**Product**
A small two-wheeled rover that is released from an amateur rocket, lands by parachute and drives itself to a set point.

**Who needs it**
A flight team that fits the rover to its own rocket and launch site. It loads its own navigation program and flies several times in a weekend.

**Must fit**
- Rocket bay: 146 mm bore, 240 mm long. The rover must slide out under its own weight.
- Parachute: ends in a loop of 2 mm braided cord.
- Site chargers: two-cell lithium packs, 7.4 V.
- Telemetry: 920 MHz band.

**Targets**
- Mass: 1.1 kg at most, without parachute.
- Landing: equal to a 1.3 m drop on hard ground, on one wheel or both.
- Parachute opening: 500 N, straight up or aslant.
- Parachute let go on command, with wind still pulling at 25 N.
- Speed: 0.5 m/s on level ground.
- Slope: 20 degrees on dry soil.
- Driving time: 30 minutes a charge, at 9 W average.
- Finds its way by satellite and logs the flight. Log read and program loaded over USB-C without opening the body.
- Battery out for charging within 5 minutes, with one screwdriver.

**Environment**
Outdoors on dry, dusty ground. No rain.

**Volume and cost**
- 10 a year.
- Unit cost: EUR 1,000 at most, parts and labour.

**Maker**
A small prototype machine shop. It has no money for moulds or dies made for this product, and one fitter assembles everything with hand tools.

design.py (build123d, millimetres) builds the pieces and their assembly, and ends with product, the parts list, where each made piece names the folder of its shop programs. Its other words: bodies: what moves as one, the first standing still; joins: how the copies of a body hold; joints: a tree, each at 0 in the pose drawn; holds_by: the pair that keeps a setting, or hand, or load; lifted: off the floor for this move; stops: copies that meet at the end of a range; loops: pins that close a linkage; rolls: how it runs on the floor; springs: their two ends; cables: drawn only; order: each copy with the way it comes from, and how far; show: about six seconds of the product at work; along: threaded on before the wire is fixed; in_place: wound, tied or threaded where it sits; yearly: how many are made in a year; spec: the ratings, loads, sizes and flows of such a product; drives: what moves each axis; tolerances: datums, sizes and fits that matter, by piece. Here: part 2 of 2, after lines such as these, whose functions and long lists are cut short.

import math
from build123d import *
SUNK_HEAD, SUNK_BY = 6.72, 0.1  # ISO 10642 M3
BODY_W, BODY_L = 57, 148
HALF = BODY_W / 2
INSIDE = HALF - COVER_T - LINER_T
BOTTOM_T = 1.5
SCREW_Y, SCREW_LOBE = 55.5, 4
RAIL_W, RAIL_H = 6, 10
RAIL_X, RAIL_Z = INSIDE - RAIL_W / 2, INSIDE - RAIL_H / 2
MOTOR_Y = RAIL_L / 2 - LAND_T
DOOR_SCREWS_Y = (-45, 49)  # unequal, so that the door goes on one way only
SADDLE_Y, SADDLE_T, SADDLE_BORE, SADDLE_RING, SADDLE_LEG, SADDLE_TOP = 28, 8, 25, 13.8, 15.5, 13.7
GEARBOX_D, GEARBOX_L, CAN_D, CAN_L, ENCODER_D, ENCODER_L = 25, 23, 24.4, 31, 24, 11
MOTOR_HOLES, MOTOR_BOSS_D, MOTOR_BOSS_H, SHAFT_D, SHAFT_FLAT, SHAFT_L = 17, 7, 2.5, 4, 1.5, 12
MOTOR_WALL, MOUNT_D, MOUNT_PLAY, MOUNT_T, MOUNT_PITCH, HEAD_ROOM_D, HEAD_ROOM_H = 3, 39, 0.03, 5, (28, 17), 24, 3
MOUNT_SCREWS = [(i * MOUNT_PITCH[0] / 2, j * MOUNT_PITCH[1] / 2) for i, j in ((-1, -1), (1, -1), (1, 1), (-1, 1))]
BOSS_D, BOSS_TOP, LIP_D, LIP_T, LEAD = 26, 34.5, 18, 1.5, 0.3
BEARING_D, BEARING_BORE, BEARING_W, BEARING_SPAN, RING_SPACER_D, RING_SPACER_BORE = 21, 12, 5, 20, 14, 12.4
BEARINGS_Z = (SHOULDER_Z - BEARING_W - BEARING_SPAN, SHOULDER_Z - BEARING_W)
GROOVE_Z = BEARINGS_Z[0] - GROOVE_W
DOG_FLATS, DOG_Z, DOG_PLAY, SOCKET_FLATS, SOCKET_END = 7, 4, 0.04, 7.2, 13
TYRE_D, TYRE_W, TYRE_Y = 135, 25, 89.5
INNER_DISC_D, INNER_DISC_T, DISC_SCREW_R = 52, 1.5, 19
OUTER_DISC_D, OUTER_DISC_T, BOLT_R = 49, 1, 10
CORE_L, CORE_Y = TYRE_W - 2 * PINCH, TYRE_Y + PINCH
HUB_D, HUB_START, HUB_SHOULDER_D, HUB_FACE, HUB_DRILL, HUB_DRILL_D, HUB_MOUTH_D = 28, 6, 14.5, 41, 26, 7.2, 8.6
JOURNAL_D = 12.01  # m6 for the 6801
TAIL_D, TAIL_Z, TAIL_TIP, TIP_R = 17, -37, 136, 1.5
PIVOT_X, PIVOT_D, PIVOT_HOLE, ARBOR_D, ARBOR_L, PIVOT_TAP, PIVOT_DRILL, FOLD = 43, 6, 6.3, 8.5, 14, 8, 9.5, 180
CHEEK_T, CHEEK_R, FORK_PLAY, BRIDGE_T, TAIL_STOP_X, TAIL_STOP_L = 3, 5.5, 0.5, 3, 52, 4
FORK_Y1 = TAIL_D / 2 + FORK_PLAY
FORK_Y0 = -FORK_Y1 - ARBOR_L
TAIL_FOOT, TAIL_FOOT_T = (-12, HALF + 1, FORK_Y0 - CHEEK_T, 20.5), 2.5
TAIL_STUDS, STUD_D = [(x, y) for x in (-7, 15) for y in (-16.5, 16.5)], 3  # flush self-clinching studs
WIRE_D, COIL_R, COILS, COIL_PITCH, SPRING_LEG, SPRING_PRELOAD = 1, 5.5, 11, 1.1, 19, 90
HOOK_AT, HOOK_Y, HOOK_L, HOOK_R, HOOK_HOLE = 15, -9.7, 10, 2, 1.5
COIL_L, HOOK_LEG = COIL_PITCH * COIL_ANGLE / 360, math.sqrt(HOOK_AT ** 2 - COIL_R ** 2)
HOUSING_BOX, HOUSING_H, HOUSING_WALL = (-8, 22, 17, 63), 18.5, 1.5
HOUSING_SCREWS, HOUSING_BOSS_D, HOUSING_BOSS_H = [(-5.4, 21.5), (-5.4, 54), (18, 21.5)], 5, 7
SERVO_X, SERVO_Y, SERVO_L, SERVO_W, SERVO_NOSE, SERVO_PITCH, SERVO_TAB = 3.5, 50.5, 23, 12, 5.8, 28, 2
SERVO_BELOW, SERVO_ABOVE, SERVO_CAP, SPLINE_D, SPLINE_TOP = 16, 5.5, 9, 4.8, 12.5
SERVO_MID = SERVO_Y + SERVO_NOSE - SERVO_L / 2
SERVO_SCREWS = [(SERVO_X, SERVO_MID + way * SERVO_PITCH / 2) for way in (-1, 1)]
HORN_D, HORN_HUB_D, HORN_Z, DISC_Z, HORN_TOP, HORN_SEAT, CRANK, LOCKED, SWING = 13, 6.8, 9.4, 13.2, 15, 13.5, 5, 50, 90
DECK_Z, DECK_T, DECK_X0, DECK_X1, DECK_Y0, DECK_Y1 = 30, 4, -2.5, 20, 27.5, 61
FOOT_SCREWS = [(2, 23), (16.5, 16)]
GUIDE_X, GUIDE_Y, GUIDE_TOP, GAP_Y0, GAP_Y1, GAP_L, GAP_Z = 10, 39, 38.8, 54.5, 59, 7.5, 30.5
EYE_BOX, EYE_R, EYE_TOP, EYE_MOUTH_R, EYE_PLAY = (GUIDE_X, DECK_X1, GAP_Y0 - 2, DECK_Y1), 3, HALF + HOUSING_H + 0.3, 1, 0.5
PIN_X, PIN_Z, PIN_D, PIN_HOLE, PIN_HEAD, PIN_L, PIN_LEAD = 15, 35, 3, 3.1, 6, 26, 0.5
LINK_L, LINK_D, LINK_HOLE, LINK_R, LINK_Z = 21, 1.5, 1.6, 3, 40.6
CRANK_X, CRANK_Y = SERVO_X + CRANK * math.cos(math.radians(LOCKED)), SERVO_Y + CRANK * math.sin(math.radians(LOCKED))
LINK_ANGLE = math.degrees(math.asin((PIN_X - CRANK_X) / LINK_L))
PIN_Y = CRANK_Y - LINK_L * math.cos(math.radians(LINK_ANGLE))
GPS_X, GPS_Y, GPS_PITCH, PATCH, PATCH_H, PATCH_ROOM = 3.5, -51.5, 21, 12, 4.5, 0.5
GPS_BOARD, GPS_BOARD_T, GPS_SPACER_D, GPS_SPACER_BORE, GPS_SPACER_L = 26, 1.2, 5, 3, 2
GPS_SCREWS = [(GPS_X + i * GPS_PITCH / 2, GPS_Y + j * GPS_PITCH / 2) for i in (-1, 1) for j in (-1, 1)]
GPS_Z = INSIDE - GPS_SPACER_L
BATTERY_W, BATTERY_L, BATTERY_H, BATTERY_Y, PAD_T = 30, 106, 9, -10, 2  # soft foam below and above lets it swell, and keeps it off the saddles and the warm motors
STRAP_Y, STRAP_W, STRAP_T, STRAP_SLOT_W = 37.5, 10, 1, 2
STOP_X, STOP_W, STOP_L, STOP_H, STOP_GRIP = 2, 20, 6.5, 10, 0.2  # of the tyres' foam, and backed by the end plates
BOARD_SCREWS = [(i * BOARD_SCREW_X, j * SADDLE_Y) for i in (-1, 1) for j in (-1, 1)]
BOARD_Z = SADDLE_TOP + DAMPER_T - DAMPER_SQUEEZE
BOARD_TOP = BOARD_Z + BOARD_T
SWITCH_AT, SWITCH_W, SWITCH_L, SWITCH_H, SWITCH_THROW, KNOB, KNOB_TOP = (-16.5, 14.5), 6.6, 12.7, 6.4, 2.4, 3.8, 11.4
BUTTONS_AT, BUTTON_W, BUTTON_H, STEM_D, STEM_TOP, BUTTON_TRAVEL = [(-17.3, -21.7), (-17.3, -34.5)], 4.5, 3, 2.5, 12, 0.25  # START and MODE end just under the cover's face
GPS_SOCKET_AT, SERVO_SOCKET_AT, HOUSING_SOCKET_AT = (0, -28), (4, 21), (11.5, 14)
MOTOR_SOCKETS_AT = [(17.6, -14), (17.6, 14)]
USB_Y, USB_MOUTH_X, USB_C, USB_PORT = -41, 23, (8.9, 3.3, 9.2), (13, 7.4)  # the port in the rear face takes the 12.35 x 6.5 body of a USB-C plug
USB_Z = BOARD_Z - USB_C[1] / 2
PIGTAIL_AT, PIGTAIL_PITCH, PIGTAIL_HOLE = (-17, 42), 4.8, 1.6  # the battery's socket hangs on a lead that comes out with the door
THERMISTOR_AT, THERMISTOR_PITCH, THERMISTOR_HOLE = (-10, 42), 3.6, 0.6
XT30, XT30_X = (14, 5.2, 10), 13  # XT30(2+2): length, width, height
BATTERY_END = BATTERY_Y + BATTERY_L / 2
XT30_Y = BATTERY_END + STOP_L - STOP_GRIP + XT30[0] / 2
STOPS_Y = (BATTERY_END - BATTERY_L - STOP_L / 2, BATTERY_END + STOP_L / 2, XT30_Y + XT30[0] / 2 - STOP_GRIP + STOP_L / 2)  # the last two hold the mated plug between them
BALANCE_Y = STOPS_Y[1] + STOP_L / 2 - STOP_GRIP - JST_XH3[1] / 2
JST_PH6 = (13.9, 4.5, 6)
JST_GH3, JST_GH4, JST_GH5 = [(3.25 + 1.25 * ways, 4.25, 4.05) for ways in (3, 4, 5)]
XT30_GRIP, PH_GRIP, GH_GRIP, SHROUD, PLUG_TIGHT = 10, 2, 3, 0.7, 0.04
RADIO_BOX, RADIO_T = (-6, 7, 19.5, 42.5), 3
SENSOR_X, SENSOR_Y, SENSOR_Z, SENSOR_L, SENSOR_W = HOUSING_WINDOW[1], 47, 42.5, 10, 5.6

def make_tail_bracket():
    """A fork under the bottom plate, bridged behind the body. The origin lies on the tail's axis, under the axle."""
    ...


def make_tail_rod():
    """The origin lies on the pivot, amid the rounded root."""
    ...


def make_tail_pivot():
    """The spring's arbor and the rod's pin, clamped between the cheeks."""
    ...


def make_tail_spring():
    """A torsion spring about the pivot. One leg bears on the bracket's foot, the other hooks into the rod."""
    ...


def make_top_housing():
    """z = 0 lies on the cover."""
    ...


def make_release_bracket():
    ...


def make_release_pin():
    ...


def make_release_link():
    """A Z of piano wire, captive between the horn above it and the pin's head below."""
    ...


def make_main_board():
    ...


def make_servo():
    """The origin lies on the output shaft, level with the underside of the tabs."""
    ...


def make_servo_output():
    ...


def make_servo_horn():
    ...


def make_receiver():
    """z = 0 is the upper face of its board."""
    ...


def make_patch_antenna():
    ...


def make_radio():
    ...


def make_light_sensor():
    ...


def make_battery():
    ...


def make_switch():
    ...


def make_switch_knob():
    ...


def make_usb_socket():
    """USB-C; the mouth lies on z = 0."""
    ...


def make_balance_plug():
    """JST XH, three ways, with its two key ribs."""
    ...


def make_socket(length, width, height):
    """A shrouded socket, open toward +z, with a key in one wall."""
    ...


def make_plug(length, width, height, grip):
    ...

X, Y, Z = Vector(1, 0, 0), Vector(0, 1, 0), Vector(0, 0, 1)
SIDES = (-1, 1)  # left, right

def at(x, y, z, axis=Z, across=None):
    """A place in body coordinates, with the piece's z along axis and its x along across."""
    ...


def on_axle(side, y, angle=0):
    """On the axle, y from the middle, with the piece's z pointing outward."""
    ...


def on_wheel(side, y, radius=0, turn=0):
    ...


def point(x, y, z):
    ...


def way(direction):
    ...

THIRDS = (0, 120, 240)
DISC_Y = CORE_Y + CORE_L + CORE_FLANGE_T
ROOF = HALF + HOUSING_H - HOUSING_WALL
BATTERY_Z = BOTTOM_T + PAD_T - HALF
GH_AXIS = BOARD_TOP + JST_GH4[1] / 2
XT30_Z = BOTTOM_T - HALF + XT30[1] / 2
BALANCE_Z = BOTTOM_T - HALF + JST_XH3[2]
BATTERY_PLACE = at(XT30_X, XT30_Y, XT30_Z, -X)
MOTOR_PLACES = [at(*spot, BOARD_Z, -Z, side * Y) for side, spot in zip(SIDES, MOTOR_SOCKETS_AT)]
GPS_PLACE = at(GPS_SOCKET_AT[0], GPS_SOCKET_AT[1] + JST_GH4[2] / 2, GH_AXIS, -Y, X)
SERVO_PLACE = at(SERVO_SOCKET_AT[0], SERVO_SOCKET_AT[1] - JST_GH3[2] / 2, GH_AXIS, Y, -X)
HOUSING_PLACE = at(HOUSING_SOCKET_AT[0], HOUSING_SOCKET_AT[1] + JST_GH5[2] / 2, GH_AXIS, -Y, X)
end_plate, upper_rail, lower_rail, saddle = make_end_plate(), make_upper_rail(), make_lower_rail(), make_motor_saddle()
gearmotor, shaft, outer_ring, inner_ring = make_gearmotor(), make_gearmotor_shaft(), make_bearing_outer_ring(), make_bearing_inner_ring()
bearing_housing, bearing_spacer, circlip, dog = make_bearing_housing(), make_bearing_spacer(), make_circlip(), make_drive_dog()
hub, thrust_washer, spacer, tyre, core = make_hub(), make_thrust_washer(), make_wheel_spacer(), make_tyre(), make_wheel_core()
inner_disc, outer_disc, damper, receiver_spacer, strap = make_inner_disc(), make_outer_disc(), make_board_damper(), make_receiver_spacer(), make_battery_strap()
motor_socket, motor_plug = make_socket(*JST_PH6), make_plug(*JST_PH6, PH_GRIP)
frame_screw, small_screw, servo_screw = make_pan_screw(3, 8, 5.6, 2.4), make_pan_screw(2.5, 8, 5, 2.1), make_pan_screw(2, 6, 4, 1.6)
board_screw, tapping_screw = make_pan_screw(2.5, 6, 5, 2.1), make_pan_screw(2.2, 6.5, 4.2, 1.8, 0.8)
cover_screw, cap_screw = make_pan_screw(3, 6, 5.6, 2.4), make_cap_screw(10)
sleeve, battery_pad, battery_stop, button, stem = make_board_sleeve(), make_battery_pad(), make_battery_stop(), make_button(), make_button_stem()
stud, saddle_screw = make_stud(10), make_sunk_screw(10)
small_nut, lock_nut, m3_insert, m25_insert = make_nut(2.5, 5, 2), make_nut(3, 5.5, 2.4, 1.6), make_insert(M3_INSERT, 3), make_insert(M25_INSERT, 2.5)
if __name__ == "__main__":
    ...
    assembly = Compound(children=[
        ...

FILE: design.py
        *[at(i * RAIL_X, 0, -RAIL_Z, i * Z, i * X) * lower_rail for i in SIDES],  # Lower rail
        *[on_axle(s, SADDLE_Y) * saddle for s in SIDES],  # Motor saddle
        *[at(i * (INSIDE - RAIL_W), s * SADDLE_Y, -RAIL_Z, i * X) * m3_insert for i in SIDES for s in SIDES],  # Saddle insert
        *[at(i * (INSIDE - SUNK_BY), s * SADDLE_Y, -RAIL_Z, i * X) * saddle_screw for i in SIDES for s in SIDES],  # Saddle screw, thread lock
        *[at(i * RAIL_X, s * BODY_L / 2, k * RAIL_Z, s * Y) * frame_screw for k in SIDES for s in SIDES for i in SIDES],  # End screw, thread lock
        *[at(i * HALF, s * SCREW_Y, k * RAIL_Z, i * X) * cover_screw for i in SIDES for s in SIDES for k in SIDES],  # Cover screw, thread lock
        *[at(i * RAIL_X, y, -HALF, -Z) * frame_screw for i in SIDES for y in DOOR_SCREWS_Y],  # Bottom screw, thread lock

        *[on_axle(s, MOTOR_Y) * gearmotor for s in SIDES],  # Gearmotor
        *[on_wheel(s, MOTOR_Y) * shaft for s in SIDES],  # Gearmotor shaft
        *[at(i * MOTOR_HOLES / 2, s * (MOTOR_Y + MOTOR_WALL), 0, s * Y) * frame_screw for s in SIDES for i in SIDES],  # Motor screw, thread lock
        *[on_wheel(s, MOTOR_Y + DOG_Z) * dog for s in SIDES],  # Drive dog
        *[on_axle(s, MOTOR_Y) * bearing_housing for s in SIDES],  # Bearing housing
        *[at(x, s * MOTOR_Y, z, -s * Y) * frame_screw for s in SIDES for x, z in MOUNT_SCREWS],  # Mount screw, thread lock
        *[on_axle(s, MOTOR_Y + z) * outer_ring for s in SIDES for z in BEARINGS_Z],  # Bearing outer ring
        *[on_axle(s, MOTOR_Y + z) * inner_ring for s in SIDES for z in BEARINGS_Z],  # Bearing inner ring
        *[on_axle(s, MOTOR_Y + BEARINGS_Z[0] + BEARING_W) * bearing_spacer for s in SIDES],  # Bearing spacer
        *[on_wheel(s, MOTOR_Y + GROOVE_Z) * circlip for s in SIDES],  # Circlip
        *[on_axle(s, MOTOR_Y + BOSS_TOP) * thrust_washer for s in SIDES],  # Thrust washer
        *[on_wheel(s, MOTOR_Y) * hub for s in SIDES],  # Hub
        *[on_wheel(s, TYRE_Y) * tyre for s in SIDES],  # Tyre
        *[on_wheel(s, CORE_Y) * core for s in SIDES],  # Wheel core
        *[on_wheel(s, CORE_Y - INNER_DISC_T) * inner_disc for s in SIDES],  # Inner disc
        *[on_wheel(s, CORE_Y - INNER_DISC_T, DISC_SCREW_R, a) * Rot(180, 0, 0) * tapping_screw for s in SIDES for a in THIRDS],  # Disc screw
        *[on_wheel(s, MOTOR_Y + HUB_FACE, BOLT_R, a) * spacer for s in SIDES for a in THIRDS],  # Wheel spacer
        *[on_wheel(s, DISC_Y) * outer_disc for s in SIDES],  # Outer disc
        *[on_wheel(s, DISC_Y + OUTER_DISC_T, BOLT_R, a) * cap_screw for s in SIDES for a in THIRDS],  # Wheel screw, thread lock

        at(0, 0, TAIL_Z) * make_tail_bracket(),  # Tail bracket-1
        *[at(x, y, BOTTOM_T - HALF, -Z) * stud for x, y in TAIL_STUDS],  # Tail stud
        *[at(x, y, -HALF - TAIL_FOOT_T, -Z) * lock_nut for x, y in TAIL_STUDS],  # Stud nut
        at(PIVOT_X, 0, TAIL_Z, X, -Z) * make_tail_rod(),  # Tail rod-1
        at(PIVOT_X, FORK_Y0, TAIL_Z, Y) * make_tail_pivot(),  # Tail pivot-1
        at(PIVOT_X, 0, TAIL_Z) * make_tail_spring(),  # Tail spring-1
        *[at(PIVOT_X, y + s * CHEEK_T, TAIL_Z, s * Y) * cap_screw for s, y in zip(SIDES, (FORK_Y0, FORK_Y1))],  # Pivot screw, thread lock

        at(0, 0, HALF) * make_top_housing(),  # Top housing-1
        *[at(x, y, INSIDE, -Z) * tapping_screw for x, y in HOUSING_SCREWS],  # Housing screw
        at(0, 0, 0) * make_release_bracket(),  # Release bracket-1
        *[at(x, BODY_L / 2, z, Y) * cap_screw for x, z in FOOT_SCREWS],  # Bracket screw, thread lock
        at(SERVO_X, SERVO_Y, DECK_Z) * make_servo(),  # Servo-1
        at(SERVO_X, SERVO_Y, DECK_Z) * make_servo_output(),  # Servo output-1
        at(SERVO_X, SERVO_Y, DECK_Z) * Rot(0, 0, LOCKED) * make_servo_horn(),  # Servo horn-1
        at(SERVO_X, SERVO_Y, DECK_Z + HORN_SEAT) * servo_screw,  # Horn screw-1
        *[at(x, y, DECK_Z + SERVO_TAB) * servo_screw for x, y in SERVO_SCREWS],  # Servo screw
        at(CRANK_X, CRANK_Y, LINK_Z) * Rot(0, 0, LINK_ANGLE - 90) * make_release_link(),  # Release link-1
        at(PIN_X, PIN_Y, PIN_Z, Y) * make_release_pin(),  # Release pin-1

        at(0, 0, BOARD_Z) * make_main_board(),  # Main board-1
        *[at(x, y, SADDLE_TOP) * m25_insert for x, y in BOARD_SCREWS],  # Board insert
        *[at(x, y, SADDLE_TOP) * damper for x, y in BOARD_SCREWS],  # Board damper
        *[at(x, y, SADDLE_TOP) * sleeve for x, y in BOARD_SCREWS],  # Board sleeve
        *[at(x, y, BOARD_TOP) * board_screw for x, y in BOARD_SCREWS],  # Board screw, thread lock
        at(*SWITCH_AT, BOARD_TOP) * make_switch(),  # Power switch-1
        at(SWITCH_AT[0], SWITCH_AT[1] - SWITCH_THROW / 2, BOARD_TOP) * make_switch_knob(),  # Power switch knob-1
        *[at(x, y, BOARD_TOP) * button for x, y in BUTTONS_AT],  # Button
        *[at(x, y, BOARD_TOP) * stem for x, y in BUTTONS_AT],  # Button stem
        at(USB_MOUTH_X, USB_Y, USB_Z, X) * make_usb_socket(),  # USB socket-1
        at(STOP_X, BALANCE_Y, BALANCE_Z, -Z) * make_balance_plug(),  # Balance plug-1
        BATTERY_PLACE * make_socket(*XT30),  # Battery socket-1
        BATTERY_PLACE * make_plug(*XT30, XT30_GRIP),  # Battery plug-1
        *[place * motor_socket for place in MOTOR_PLACES],  # Motor socket
        *[place * motor_plug for place in MOTOR_PLACES],  # Motor plug
        GPS_PLACE * make_socket(*JST_GH4),  # Receiver socket-1
        GPS_PLACE * make_plug(*JST_GH4, GH_GRIP),  # Receiver plug-1
        SERVO_PLACE * make_socket(*JST_GH3),  # Servo socket-1
        SERVO_PLACE * make_plug(*JST_GH3, GH_GRIP),  # Servo plug-1
        HOUSING_PLACE * make_socket(*JST_GH5),  # Radio socket-1
        HOUSING_PLACE * make_plug(*JST_GH5, GH_GRIP),  # Radio plug-1
        at(GPS_X, GPS_Y, GPS_Z) * make_receiver(),  # GPS receiver-1
        at(GPS_X, GPS_Y, GPS_Z) * make_patch_antenna(),  # Patch antenna-1
        *[at(x, y, GPS_Z) * receiver_spacer for x, y in GPS_SCREWS],  # Receiver spacer
        *[at(x, y, HALF) * small_screw for x, y in GPS_SCREWS],  # Receiver screw, thread lock
        *[at(x, y, GPS_Z - GPS_BOARD_T, -Z) * small_nut for x, y in GPS_SCREWS],  # Receiver nut
        at(0, 0, ROOF) * make_radio(),  # Radio module-1
        at(SENSOR_X, SENSOR_Y, SENSOR_Z, -X) * make_light_sensor(),  # Light sensor-1
        *[at(0, BATTERY_Y, z) * battery_pad for z in (BATTERY_Z - PAD_T, BATTERY_Z + BATTERY_H)],  # Battery pad
        *[at(STOP_X, y, BOTTOM_T - HALF, Z, facing * X) * battery_stop for y, facing in zip(STOPS_Y, (-1, 1, 1))],  # Battery stop
        at(0, BATTERY_Y, BATTERY_Z) * make_battery(),  # Battery-1
        *[at(0, s * STRAP_Y, -HALF) * strap for s in SIDES],  # Battery strap
    ])


# ---------------------------------------------------------------- product

def copies(name, first, last):
    return [f"{name}-{k}" for k in range(first, last + 1)]


def made(folder, material, finish, **more):
    return {"folder": folder, "material": material, "finish": finish, **more}


def bought(name, finish, material, grams, **more):
    return {"bought": name, "finish": finish, "material": material, "grams": grams, **more}


def fastener(name, finish="stainless steel"):
    return {"bought": name, "finish": finish}


def put(what, direction=Z, travel=30):
    return {"put": [what] if isinstance(what, str) else what, "from": way(direction), "travel": travel}


def cable(d, colour, *stations):
    return {"d": d, "finish": f"{colour} plastic", "through": [["frame", point(*spot), way(heading)] for spot, heading in stations]}


def wheel_copies(n):
    whole = [f"{name}-{n}" for name in ("Hub", "Gearmotor shaft", "Drive dog", "Bearing spacer", "Circlip", "Tyre", "Wheel core", "Inner disc", "Outer disc")]
    return whole + copies("Bearing inner ring", 2 * n - 1, 2 * n) + [c for name in ("Disc screw", "Wheel spacer", "Wheel screw, thread lock") for c in copies(name, 3 * n - 2, 3 * n)]


def drive_steps(n):
    out = SIDES[n - 1] * Y
    return [
        {"put": [f"End plate-{n}"]},
        put([f"Gearmotor-{n}", f"Gearmotor shaft-{n}"], -out),
        put(copies("Motor screw, thread lock", 2 * n - 1, 2 * n), out),
        put(f"Drive dog-{n}", out),
        {"group": f"hub {n}", "steps": [
            {"put": [f"Bearing housing-{n}"]},
            put([f"Bearing outer ring-{2 * n}", f"Bearing inner ring-{2 * n}"], -out, 40),
            put(f"Bearing spacer-{n}", -out, 40),
            put([f"Bearing outer ring-{2 * n - 1}", f"Bearing inner ring-{2 * n - 1}"], -out),
            put(f"Thrust washer-{n}", out),
            put(f"Hub-{n}", out, 40),
            put(f"Circlip-{n}", -out)]},
        put(f"@hub {n}", out),
        put(copies("Mount screw, thread lock", 4 * n - 3, 4 * n), -out, 80),
    ]


def wheel_steps(n):
    out = SIDES[n - 1] * Y
    return [
        {"group": f"wheel {n}", "steps": [
            {"put": [f"Wheel core-{n}"]},
            put(f"Tyre-{n}", -out, 40),
            put(f"Inner disc-{n}", -out),
            put(copies("Disc screw", 3 * n - 2, 3 * n), -out)]},
        put(f"@wheel {n}", out, 40),
        put(copies("Wheel spacer", 3 * n - 2, 3 * n), out, 40),
        put(f"Outer disc-{n}", out),
        put(copies("Wheel screw, thread lock", 3 * n - 2, 3 * n), out, 40),
    ]


def motor_cable(side):
    """It leaves the encoder's back, so that it follows the motor through the saddle."""
    (x, y), z = MOTOR_SOCKETS_AT[side > 0], -5 + 2 * side
    back = MOTOR_Y - GEARBOX_L - CAN_L - ENCODER_L
    return cable(1.3, "grey", ((5, side * back, z), -side * Y), ((11, 0, z), X), ((x, side * 7, z), side * Y), ((x, y, BOARD_Z - JST_PH6[2] - PH_GRIP), Z))


def battery_lead(d, colour, x, z, pole):
    """From the battery's end to a pole of its plug."""
    back, y = XT30_X - XT30[2] - XT30_GRIP, XT30_Y + pole
    return cable(d, colour, ((x, BATTERY_END, z), Y), ((x - max(pole, 0) / 2, y - 6, z), Y), ((back, y, XT30_Z), X))


def pigtail(d, colour, pole, pad, x, lane):
    """From a pole of the battery's socket back over it, and up beside the gearbox to the board: long enough to hang 40 below the door's opening."""
    y, high = XT30_Y + pole, BATTERY_Z + BATTERY_H + 1.5
    return cable(d, colour, ((XT30_X, y, XT30_Z), X), ((XT30_X + 6, (y + lane) / 2, (XT30_Z + high) / 2), Z + Y * (lane - y) / 10), ((XT30_X, lane, high), -X), ((x + 7, lane, high), -X),
                 ((x, lane - 2, high + 8), Z - Y / 2), ((x, pad[1] + 3, 4), Z - Y / 2), ((*pad, BOARD_Z), Z))


def pads(spot, pitch):
    return [(spot[0], spot[1] + way * pitch / 2) for way in (-1, 1)]


def sensor_wire(k):
    """The last stations of each of the light sensor's three wires."""
    z = SENSOR_Z + 1.5 * k
    return ((19, 25, z), Y), ((19, 33, z), Y), ((SENSOR_X - 1.1, SENSOR_Y - SENSOR_L / 2 + 1, z), Y)


def housing_wire(colour, k, *inside):
    """It lies in a loop under the cover, which lets the cover rise clear before the plug is pulled."""
    x, plug, low, high, turn = HOUSING_SOCKET_AT[0] + (k - 2) * 1.25, HOUSING_SOCKET_AT[1] - JST_GH5[2] / 2 - GH_GRIP, BOARD_TOP + 3, INSIDE - 1, -32
    return cable(1.1, colour, ((x, plug, GH_AXIS), -Y), ((x, plug - 8, low), -Y), ((x, turn, low), -Y), ((x, turn - 3.5, (low + high) / 2), Z), ((x, turn, high), Y), ((x, 4, high - 0.5), Y),
                 ((x, 9.5, HALF + 1), Z + Y / 4), ((x - 1, HOUSING_BOX[2], HALF + 7.5), Y + Z / 5), *inside)


SHEET, BAR, ANODISED = "aluminium 5052-H32", "aluminium 6061-T6", "aluminium"
BLACK, FILM = "#1c1c1e plastic", "#38333c plastic"
GEARMOTOR = "DC gear motor 25 mm 7.4 V 2 A 75:1 with magnetic encoder and suppression capacitor"
SERVO = "micro servo 23 x 12, 5 V, 0.2 N m, metal gears, with potentiometer"
RECEIVER = "GPS receiver module 3.3 V with 12 mm patch antenna"
SWITCH = "slide switch 6 A 28 V"
BUTTON = "tactile switch 4.5 x 4.5, 12 high, 50 mA 12 V"
PIN_TRAVEL = PIN_Y - (SERVO_Y + CRANK * math.sin(math.radians(LOCKED - SWING)) - math.sqrt(LINK_L ** 2 - (PIN_X - SERVO_X - CRANK * math.cos(math.radians(LOCKED - SWING))) ** 2))
EYE_LIP = Vector(PIN_X, GAP_Y1, EYE_TOP - EYE_MOUTH_R)
CONNECTORS = [("Motor", 1), ("Motor", 2), ("Receiver", 1), ("Servo", 1), ("Radio", 1)]

product = {
    "name": "Two-wheeled parachute-dropped probe rover",
    "yearly": 10,
    "pieces": {
        "Cover": made("cover", SHEET, ANODISED),
        "Top liner": made("top_liner", "PET", FILM),
        "Side liner": made("side_liner", "PET", FILM),
        "Rear liner": made("rear_liner", "PET", FILM),
        "Bottom plate": made("bottom_plate", SHEET, ANODISED),
        "End plate": made("end_plate", BAR, ANODISED),
        "Upper rail": made("upper_rail", BAR, ANODISED),
        "Lower rail": made("lower_rail", BAR, ANODISED),
        "Motor saddle": made("motor_saddle", "PA12", "white plastic"),
        "Bearing housing": made("bearing_housing", BAR, ANODISED),
        "Bearing spacer": made("bearing_spacer", BAR, ANODISED),
        "Hub": made("hub", BAR, ANODISED),
        "Drive dog": made("drive_dog", "stainless steel 303", "stainless steel"),
        "Thrust washer": made("thrust_washer", "PA6", "white plastic"),
        "Tyre": made("tyre", "foam", "#181818 foam"),
        "Wheel core": made("wheel_core", "PA12", "#3a5c98 plastic"),
        "Inner disc": made("inner_disc", SHEET, ANODISED),
        "Outer disc": made("outer_disc", SHEET, ANODISED),
        "Wheel spacer": made("wheel_spacer", BAR, ANODISED),
        "Tail bracket": made("tail_bracket", "PA12", BLACK),
        "Tail rod": made("tail_rod", "TPU", "black rubber"),
        "Tail pivot": made("tail_pivot", BAR, ANODISED),
        "Tail spring": made("tail_spring", "stainless spring steel 301", "stainless steel"),
        "Top housing": made("top_housing", "PA12", BLACK),
        "Release bracket": made("release_bracket", BAR, "#1c1c1e anodised"),
        "Release link": made("release_link", "spring steel", "zinc steel"),
        "Release pin": made("release_pin", "stainless steel 17-4 PH H900", "stainless steel"),  # soft bar would bend at the parachute's snatch
        "Main board": made("main_board", "FR4", "black plastic"),
        "Board damper": made("board_damper", "rubber EPDM", "black rubber"),
        "Board sleeve": made("board_sleeve", BAR, ANODISED),
        "Receiver spacer": made("receiver_spacer", BAR, ANODISED),
        "Battery pad": made("battery_pad", "foam", "black foam"),
        "Battery stop": made("battery_stop", "foam", "black foam"),
        "Gearmotor": bought(GEARMOTOR, "zinc steel", "steel", 96, threads=[
            {"male": False, "d": 3, "pitch": 0.5, "from": [i * MOTOR_HOLES / 2, 0, 0], "to": [i * MOTOR_HOLES / 2, 0, -6.5]} for i in SIDES]),
        "Gearmotor shaft": bought(GEARMOTOR, "steel", "steel", 2),
        "Bearing outer ring": {"bought": "BEARING 6801"},
        "Bearing inner ring": {"bought": "BEARING 6801"},
        "Circlip": bought("circlip DIN 471 12 x 1", "stainless steel", "stainless spring steel 301", 0.5, flexible=True),
        "Servo": bought(SERVO, BLACK, "ABS", 12),
        "Servo output": bought(SERVO, "brass", "brass", 1, threads=[{"male": False, "d": 2, "pitch": 0.4, "from": [0, 0, SPLINE_TOP], "to": [0, 0, SPLINE_TOP - 6]}]),
        "Servo horn": bought("round servo horn 13 mm for a 4.8 mm spline", BLACK, "PA6", 0.5),
        "GPS receiver": bought(RECEIVER, "#1f4f9a plastic", "FR4", 3),
        "Patch antenna": bought(RECEIVER, "#f0e2dc ceramic", "ceramic", 3),
        "Radio module": bought("LoRa radio module 920 MHz 3.3 V with chip antenna", "#1f4f9a plastic", "FR4", 2),
        "Light sensor": bought("light sensor module 3.3 V", "#3f9c74 plastic", "FR4", 0.3),
        "Battery": bought("lithium polymer battery 2S 7.4 V 1.0 Ah with protection circuit and thermistor", "#2a3f8f plastic", "lithium polymer", 60),
        "Battery strap": bought("hook-and-loop strap 10 mm", "black fabric", "fabric", 1),
        "Power switch": bought(SWITCH, "steel", "steel", 1.5),
        "Power switch knob": bought(SWITCH, BLACK, "PA6", 0.2),
        "Button": bought(BUTTON, BLACK, "PA6", 0.2),
        "Button stem": bought(BUTTON, BLACK, "PA6", 0.1),
        "USB socket": bought("USB-C socket 16-way, through-hole", "stainless steel", "stainless steel 304", 1),
        "Battery socket": bought("XT30(2+2) cable socket 15 A", "yellow plastic", "PA6", 1.5),
        "Battery plug": bought("XT30(2+2) cable plug 15 A", "yellow plastic", "PA6", 1.5),
        "Balance plug": bought("JST XH 3-way plug 3 A", "white plastic", "PA6", 0.3),
        "Motor socket": bought("JST PH 6-way socket 2 A", "white plastic", "PA6", 0.4),
        "Motor plug": bought("JST PH 6-way plug 2 A", "white plastic", "PA6", 0.4),
        "Receiver socket": bought("JST GH 4-way socket 1 A", "white plastic", "PA6", 0.2),
        "Receiver plug": bought("JST GH 4-way plug 1 A", "white plastic", "PA6", 0.2),
        "Servo socket": bought("JST GH 3-way socket 1 A", "white plastic", "PA6", 0.2),
        "Servo plug": bought("JST GH 3-way plug 1 A", "white plastic", "PA6", 0.2),
        "Radio socket": bought("JST GH 5-way socket 1 A", "white plastic", "PA6", 0.2),
        "Radio plug": bought("JST GH 5-way plug 1 A", "white plastic", "PA6", 0.2),
        "End screw, thread lock": fastener("ISO7045 M3x8"),
        "Cover screw, thread lock": fastener("ISO7045 M3x6"),
        "Bottom screw, thread lock": fastener("ISO7045 M3x8"),  # locked by a nylon patch, which bears being undone for each charge
        "Saddle screw, thread lock": fastener("ISO10642 M3x10"),
        "Motor screw, thread lock": fastener("ISO7045 M3x8"),
        "Mount screw, thread lock": fastener("ISO7045 M3x8"),
        "Bracket screw, thread lock": fastener("ISO4762 M3x10"),
        "Pivot screw, thread lock": fastener("ISO4762 M3x10"),
        "Wheel screw, thread lock": fastener("ISO4762 M3x10"),
        "Tail stud": fastener("STUD M3x10"),
        "Receiver screw, thread lock": fastener("ISO7045 M2.5x8"),
        "Board screw, thread lock": fastener("ISO7045 M2.5x6", "blackened steel"),
        "Servo screw": fastener("ISO7045 M2x6"),  # sealed with varnish, as thread lock would craze the servo's case
        "Horn screw": fastener("ISO7045 M2x6", "blackened steel"),  # likewise
        "Disc screw": fastener("TAPPING 2.2x6.5"),
        "Housing screw": fastener("TAPPING 2.2x6.5"),
        "Stud nut": fastener("ISO10511 M3"),
        "Receiver nut": fastener("ISO4032 M2.5"),
        "Saddle insert": {"bought": "INSERT M3x4"},
        "Board insert": {"bought": "INSERT M2.5x4"},
    },
    "bodies": {
        "frame": ["Cover-1"],
        "left wheel": wheel_copies(1),
        "right wheel": wheel_copies(2),
        "tail": ["Tail rod-1"],
        "horn": ["Servo output-1", "Servo horn-1", "Horn screw-1"],
        "link": ["Release link-1"],
        "pin": ["Release pin-1"],
        "knob": ["Power switch knob-1"],
        "start": ["Button stem-1"],
        "mode": ["Button stem-2"],
    },
    "joins": [
        *[[liner, "Cover-1", "glue"] for liner in ("Top liner-1", "Side liner-1", "Rear liner-1")],
        *[[f"Bearing inner ring-{k + 1}", f"Hub-{k // 2 + 1}", "press"] for k in range(4)],
        *[[f"Drive dog-{n}", f"Gearmotor shaft-{n}", "glue"] for n in (1, 2)],  # retaining compound, so that the flat doesn't fret
        *[[f"Tyre-{n}", f"Wheel core-{n}", "glue"] for n in (1, 2)],  # contact adhesive on the six flats and the flange
        ["Servo horn-1", "Servo output-1", "press"],
        *[[f"{insert}-{k + 1}", f"Motor saddle-{k % 2 + 1}", "press"] for insert in ("Saddle insert", "Board insert") for k in range(4)],  # melted in, and held by their knurls
        *[[stud_copy, "Bottom plate-1", "press"] for stud_copy in copies("Tail stud", 1, 4)],  # clinched by their flush heads
        ["Radio module-1", "Top housing-1", "glue"],
        ["Light sensor-1", "Top housing-1", "glue"],
        *[[foam, "Bottom plate-1", "glue"] for foam in ("Battery pad-1", *copies("Battery stop", 1, 3))],
        *[[strap_copy, held, "tie"] for strap_copy in copies("Battery strap", 1, 2) for held in ("Battery-1", "Battery pad-2", "Bottom plate-1")],  # closed by hook and loop
        ["Battery socket-1", "Bottom plate-1", "rests"],  # wedged between two foam stops
        ["Balance plug-1", "Battery stop-2", "clamp"],
        *[[part, "Main board-1", "solder"] for part in ("Power switch-1", "USB socket-1", *copies("Button", 1, 2))],
        *[[f"{name} socket-{n}", "Main board-1", "solder"] for name, n in CONNECTORS],
        *[[f"{name} plug-{n}", f"{name} socket-{n}", "press"] for name, n in [("Battery", 1), *CONNECTORS]],  # the GH plugs latch, the others grip by their contacts; all come out by hand
    ],
    "joints": [
        {"name": "left wheel", "type": "hinge", "on": "frame", "moves": "left wheel", "at": point(0, -MOTOR_Y - BEARINGS_Z[1], 0), "axis": [0, -1, 0]},
        {"name": "right wheel", "type": "hinge", "on": "frame", "moves": "right wheel", "at": point(0, MOTOR_Y + BEARINGS_Z[1], 0), "axis": [0, -1, 0]},
        {"name": "tail", "type": "hinge", "on": "frame", "moves": "tail", "at": point(PIVOT_X, 0, TAIL_Z), "axis": [0, 1, 0], "range": [0, FOLD], "lifted": True},
        {"name": "release", "type": "hinge", "on": "frame", "moves": "horn", "at": point(SERVO_X, SERVO_Y, DECK_Z + SERVO_CAP), "axis": way(-Z), "range": [0, SWING]},
        {"name": "link", "type": "hinge", "on": "horn", "moves": "link", "at": point(CRANK_X, CRANK_Y, DECK_Z + (DISC_Z + HORN_TOP) / 2), "axis": way(Z)},
        {"name": "pin", "type": "slide", "on": "frame", "moves": "pin", "at": point(PIN_X, GAP_Y0, PIN_Z), "axis": [0, -1, 0], "range": [0, PIN_TRAVEL]},
        {"name": "power", "type": "slide", "on": "frame", "moves": "knob", "at": point(*SWITCH_AT, BOARD_TOP + SWITCH_H), "axis": [0, 1, 0], "range": [0, SWITCH_THROW],
         "holds_by": ["Power switch-1", "Power switch knob-1"]},
        *[{"name": name, "type": "slide", "on": "frame", "moves": name, "at": point(*spot, BOARD_TOP + BUTTON_H), "axis": way(-Z), "range": [0, BUTTON_TRAVEL],
           "holds_by": [f"Button-{k + 1}", f"Button stem-{k + 1}"]} for k, (name, spot) in enumerate(zip(("start", "mode"), BUTTONS_AT))],
    ],
    "stops": [{"joint": "tail", "at": 0, "between": ["Tail rod-1", "Tail bracket-1"]}, {"joint": "tail", "at": FOLD, "between": ["Tail rod-1", "Bottom plate-1"]}],
    "springs": [{"copy": "Tail spring-1", "from": ["frame", point(PIVOT_X - SPRING_LEG, HOOK_Y - COIL_L, TAIL_Z + COIL_R)], "to": ["tail", point(PIVOT_X + HOOK_AT, HOOK_Y + HOOK_L, TAIL_Z)]}],
    "loops": [{"between": ["link", "pin"], "at": point(PIN_X, PIN_Y, PIN_Z), "axis": way(Z)}],
    "drives": [
        {"joint": "left wheel", "by": ["Gearmotor-1", "Gearmotor shaft-1"], "rated": 0.2, "peak": 0.7, "speed": 540},
        {"joint": "right wheel", "by": ["Gearmotor-2", "Gearmotor shaft-2"], "rated": 0.2, "peak": 0.7, "speed": 540},
        {"joint": "release", "by": ["Servo-1", "Servo output-1"], "rated": 0.06, "peak": 0.2, "speed": 600},
    ],
    "rolls": {"along": [-1, 0, 0], "wheels": [["left wheel", "Tyre-1"], ["right wheel", "Tyre-2"]]},
    # Rails   VM   7.4 V, 4.6 A at most: battery, XT30 on a lead (J1), 5 A fuse, power switch, which cuts every drive
    #         5 V  2 A: step-down converter from VM
    #         3.3 V  0.8 A: regulator from 5 V
    # Left and right gearmotor   a DRV8871 bridge each on VM, limited to 2 A; a resettable fuse (holds 1 A, trips at 1.8) opens on a jammed wheel; six-way ribbon to J2, J3
    # Their encoders             3.3 V, timer inputs of the controller; the same ribbons
    # Servo                      5 V, 0.7 A at stall, timer output; three-way ribbon to J4
    # GPS receiver               3.3 V, serial port 2; four-way ribbon to J5
    # Radio module               3.3 V, serial port 1; four wires to J6
    # Light sensor               3.3 V and ground from the radio's pads, analogue input; the fifth wire to J6
    # Battery's thermistor       the XT30's two signal poles (J7), analogue input; the controller stops the motors at 60 C, and when an encoder stands still under power
    # Battery's balance lead     three-way JST XH, for the charger only
    # USB-C (J8)                 reads the soldered memory card and loads programs; it takes no power
    # Inertial sensor and barometer are on the main board. The compass is calibrated in the rover and read with the bridges off; on the move, gyro and satellite course give the heading.
    "cables": [
        battery_lead(2, "red", -11.5, -22.5, -4.3),
        battery_lead(2, "black", -13.7, -22.5, 0.7),
        *[battery_lead(0.9, "yellow", -12 - 1.2 * k, -19, 4 + 1.5 * k) for k in range(2)],
        cable(1.2, "white", ((13, BATTERY_END, BALANCE_Z - 1), Y), ((14, BALANCE_Y, BALANCE_Z + 2), Z), ((8, BALANCE_Y, BALANCE_Z + 5), -X), ((STOP_X, BALANCE_Y, BALANCE_Z), -Z)),
        *[pigtail(2, colour, pole, pad, -19, lane) for colour, pole, pad, lane in zip(("red", "black"), (-4.3, 0.7), pads(PIGTAIL_AT, PIGTAIL_PITCH), (59, 64))],
        *[pigtail(0.9, "yellow", 4 + 1.5 * k, pad, -15.5, 66 + 1.2 * k) for k, pad in enumerate(pads(THERMISTOR_AT, THERMISTOR_PITCH))],
        motor_cable(-1),
        motor_cable(1),
        cable(1, "orange", ((SERVO_X, SERVO_MID - SERVO_L / 2, 17.2), -Y), ((0, 29.5, 17.2), -X), ((-6, 35, 18.5), Y), ((-6, 42, 20), Y), ((-10, 46, 21), -X), ((-14, 42, 21.5), -Y),
              ((-8, 30.5, 21.5), X), ((-1, 30, 20), X), ((SERVO_SOCKET_AT[0], SERVO_SOCKET_AT[1] + JST_GH3[2] / 2 + GH_GRIP, GH_AXIS), -Y)),
        cable(1, "grey", ((GPS_SOCKET_AT[0], GPS_SOCKET_AT[1] - JST_GH4[2] / 2 - GH_GRIP, GH_AXIS), -Y), ((-4, -37, 19), -X), ((-8, -33, 21), Y), ((-8, -9, 23), Y), ((-2, -3.5, 23), X),
              ((GPS_X, -9, 23), -Y), ((GPS_X, -36, GPS_Z - GPS_BOARD_T - 1), -Y), ((GPS_X, GPS_Y + 6, GPS_Z - GPS_BOARD_T - 1), -Y)),
        *[housing_wire(colour, k, ((0.5 + 1.5 * k, RADIO_BOX[2] + 5, ROOF - 1), Z)) for k, colour in enumerate(("#2f9fe0", "#3f8f86", "#e86a8a", "#c8283c"))],
        housing_wire("#9a948c", 4, *sensor_wire(-1)),
        *[cable(0.9, colour, ((RADIO_BOX[1], 22 - 1.5 * k, ROOF - 1), X), *sensor_wire(k)) for k, colour in enumerate(("red", "black"))],
    ],
    "order": [
        {"put": copies("Motor saddle", 1, 2)},
        put(copies("Board insert", 1, 4)),
        put(copies("Saddle insert", 1, 2), -X),
        put(copies("Saddle insert", 3, 4), X),
        put("Lower rail-1", -X),
        put(copies("Saddle screw, thread lock", 1, 2), -X),
        put("Lower rail-2", X),
        put(copies("Saddle screw, thread lock", 3, 4), X),

        {"group": "left drive", "steps": drive_steps(1)},
        put("@left drive", -Y, 80),
        put(copies("End screw, thread lock", 1, 2), -Y),
        {"group": "right drive", "steps": drive_steps(2)},
        put("@right drive", Y, 80),
        put(copies("End screw, thread lock", 3, 4), Y),
        put(copies("Board damper", 1, 4)),
        {"group": "board", "steps": [
            {"put": ["Main board-1"]},
            put(["Receiver socket-1", "Servo socket-1", "Radio socket-1"]),
            put(["Power switch-1", "Power switch knob-1"]),
            *[put([f"Button-{n}", f"Button stem-{n}"]) for n in (1, 2)],
            put(["USB socket-1", *copies("Motor socket", 1, 2)], -Z)]},
        put("@board", Z, 40),
        put(copies("Board sleeve", 1, 4)),
        put(copies("Board screw, thread lock", 1, 4)),
        put(copies("Upper rail", 1, 2)),
        put(copies("End screw, thread lock", 5, 6), -Y),
        put(copies("End screw, thread lock", 7, 8), Y),
        {"put": copies("Motor plug", 1, 2), "path": [[7 * v for v in way(-Z)], [30 * v for v in way(X)]]},
        {"group": "release", "steps": [
            {"put": ["Release bracket-1"]},
            put("Release pin-1", -Y, 40),
            put(["Servo-1", "Servo output-1"], Z, 40),
            put(copies("Servo screw", 1, 2)),
            put("Release link-1"),
            put("Servo horn-1"),
            put("Horn screw-1")]},
        put("@release", Z, 40),
        put(copies("Bracket screw, thread lock", 1, 2), Y),
        {"put": ["Servo plug-1"], "path": [[4 * v for v in way(Y)], [4 * v for v in way(Z)], [6 * v for v in way(-Y)], [30 * v for v in way(Z)]]},
        {"put": ["Receiver plug-1", "Radio plug-1"], "path": [[3.2 * v for v in way(-Y)], [30 * v for v in way(Z)]]},  # plugged with the cover held above them, on the leads' slack
        {"group": "cover", "steps": [
            {"put": ["Cover-1"]},
            put("Top liner-1", -Z, 60),
            put(["Side liner-1", "Rear liner-1"], -Z, 60),
            put(copies("Receiver screw, thread lock", 1, 4)),
            put(copies("Receiver spacer", 1, 4), -Z, 60),
            put(["GPS receiver-1", "Patch antenna-1"], -Z, 60),
            put(copies("Receiver nut", 1, 4), -Z, 60),
            {"group": "housing", "steps": [
                {"put": ["Top housing-1"]},
                {"put": ["Radio module-1"], "path": [[4 * v for v in way(-Z)], [7 * v for v in way(Y)], [5 * v for v in way(X)], [20 * v for v in way(-Z)]]},
                put("Light sensor-1", -Z)]},
            put("@housing"),
            put(copies("Housing screw", 1, 3), -Z, 60)]},
        put("@cover", Z, 80),
        put(copies("Cover screw, thread lock", 1, 4), -X),
        put(copies("Cover screw, thread lock", 5, 8), X),
        {"group": "battery door", "steps": [
            {"put": ["Bottom plate-1"]},
            put(copies("Tail stud", 1, 4)),
            {"group": "tail", "steps": [
                {"put": ["Tail bracket-1"]},
                {"group": "rod", "steps": [
                    {"put": ["Tail rod-1"]},
                    put("Tail spring-1", -Y),
                    put("Tail pivot-1", -Y, 40)]},
                put("@rod", -Z),
                put("Pivot screw, thread lock-1", -Y),
                put("Pivot screw, thread lock-2", Y)]},
            put("@tail", -Z),
            put(copies("Stud nut", 1, 4), -Z),
            put("Battery pad-1"),
            put(copies("Battery stop", 1, 3)),
            put("Battery-1"),
            put("Battery pad-2"),
            {"put": copies("Battery strap", 1, 2), "in_place": "threaded"},
            {"group": "battery plug", "steps": [  # mated in the hand below the opening, and pushed between the stops
                {"put": ["Battery socket-1"]},
                put("Battery plug-1", -X)]},
            put("Balance plug-1"),
            put("@battery plug")]},
        put("@battery door", -Z, 40),
        put(copies("Bottom screw, thread lock", 1, 4), -Z),
        *wheel_steps(1),
        *wheel_steps(2),
    ],
    "show": [
        {"move": {"power": SWITCH_THROW}, "seconds": 0.4},
        {"move": {"release": SWING}, "seconds": 0.8},
        {"move": {"roll": 300}, "seconds": 2},
        {"move": {"release": 0}, "seconds": 0.6},
        {"move": {"roll": 650}, "seconds": 2.2},
    ],
    "tolerances": {
        "Hub": {"features": [{"at": [JOURNAL_D / 2, 0, BEARINGS_Z[1] + BEARING_W / 2], "size": "js6"}]},
        "Bearing housing": {"features": [{"at": [0, BEARING_D / 2, BEARINGS_Z[1] + BEARING_W / 2], "size": "H7", "position": 0.03}],
                            "datums": [[0, (HEAD_ROOM_D + MOUNT_D) / 4, MOTOR_WALL], [0, (MOUNT_D - MOUNT_PLAY) / 2, MOTOR_WALL + MOUNT_T / 2]]},
    },
    "spec": {
        "grams": 940,
        "size": [None, 238, TYRE_D],
        "volts": 7.4,
        "watts": 9,
        "run_hours": 0.5,
        "use": "outdoor",
        "drop_mm": 1300,
        "loads": [  # the parachute's snatch on the pin, and on the eye as the rover hangs aslant; the peak of a landing on the left wheel
            {"on": "Release pin-1", "newtons": 500, "way": way(Z), "at": point(PIN_X, (GAP_Y0 + GAP_Y1) / 2, PIN_Z)},
            {"on": "Release bracket-1", "newtons": 500, "way": way(EYE_LIP), "at": point(*EYE_LIP)},
            {"on": "Hub-1", "newtons": 740, "way": way(EYE_LIP), "at": point(0, -MOTOR_Y - HUB_FACE, -HUB_D / 2 + 1)}],
    },
}
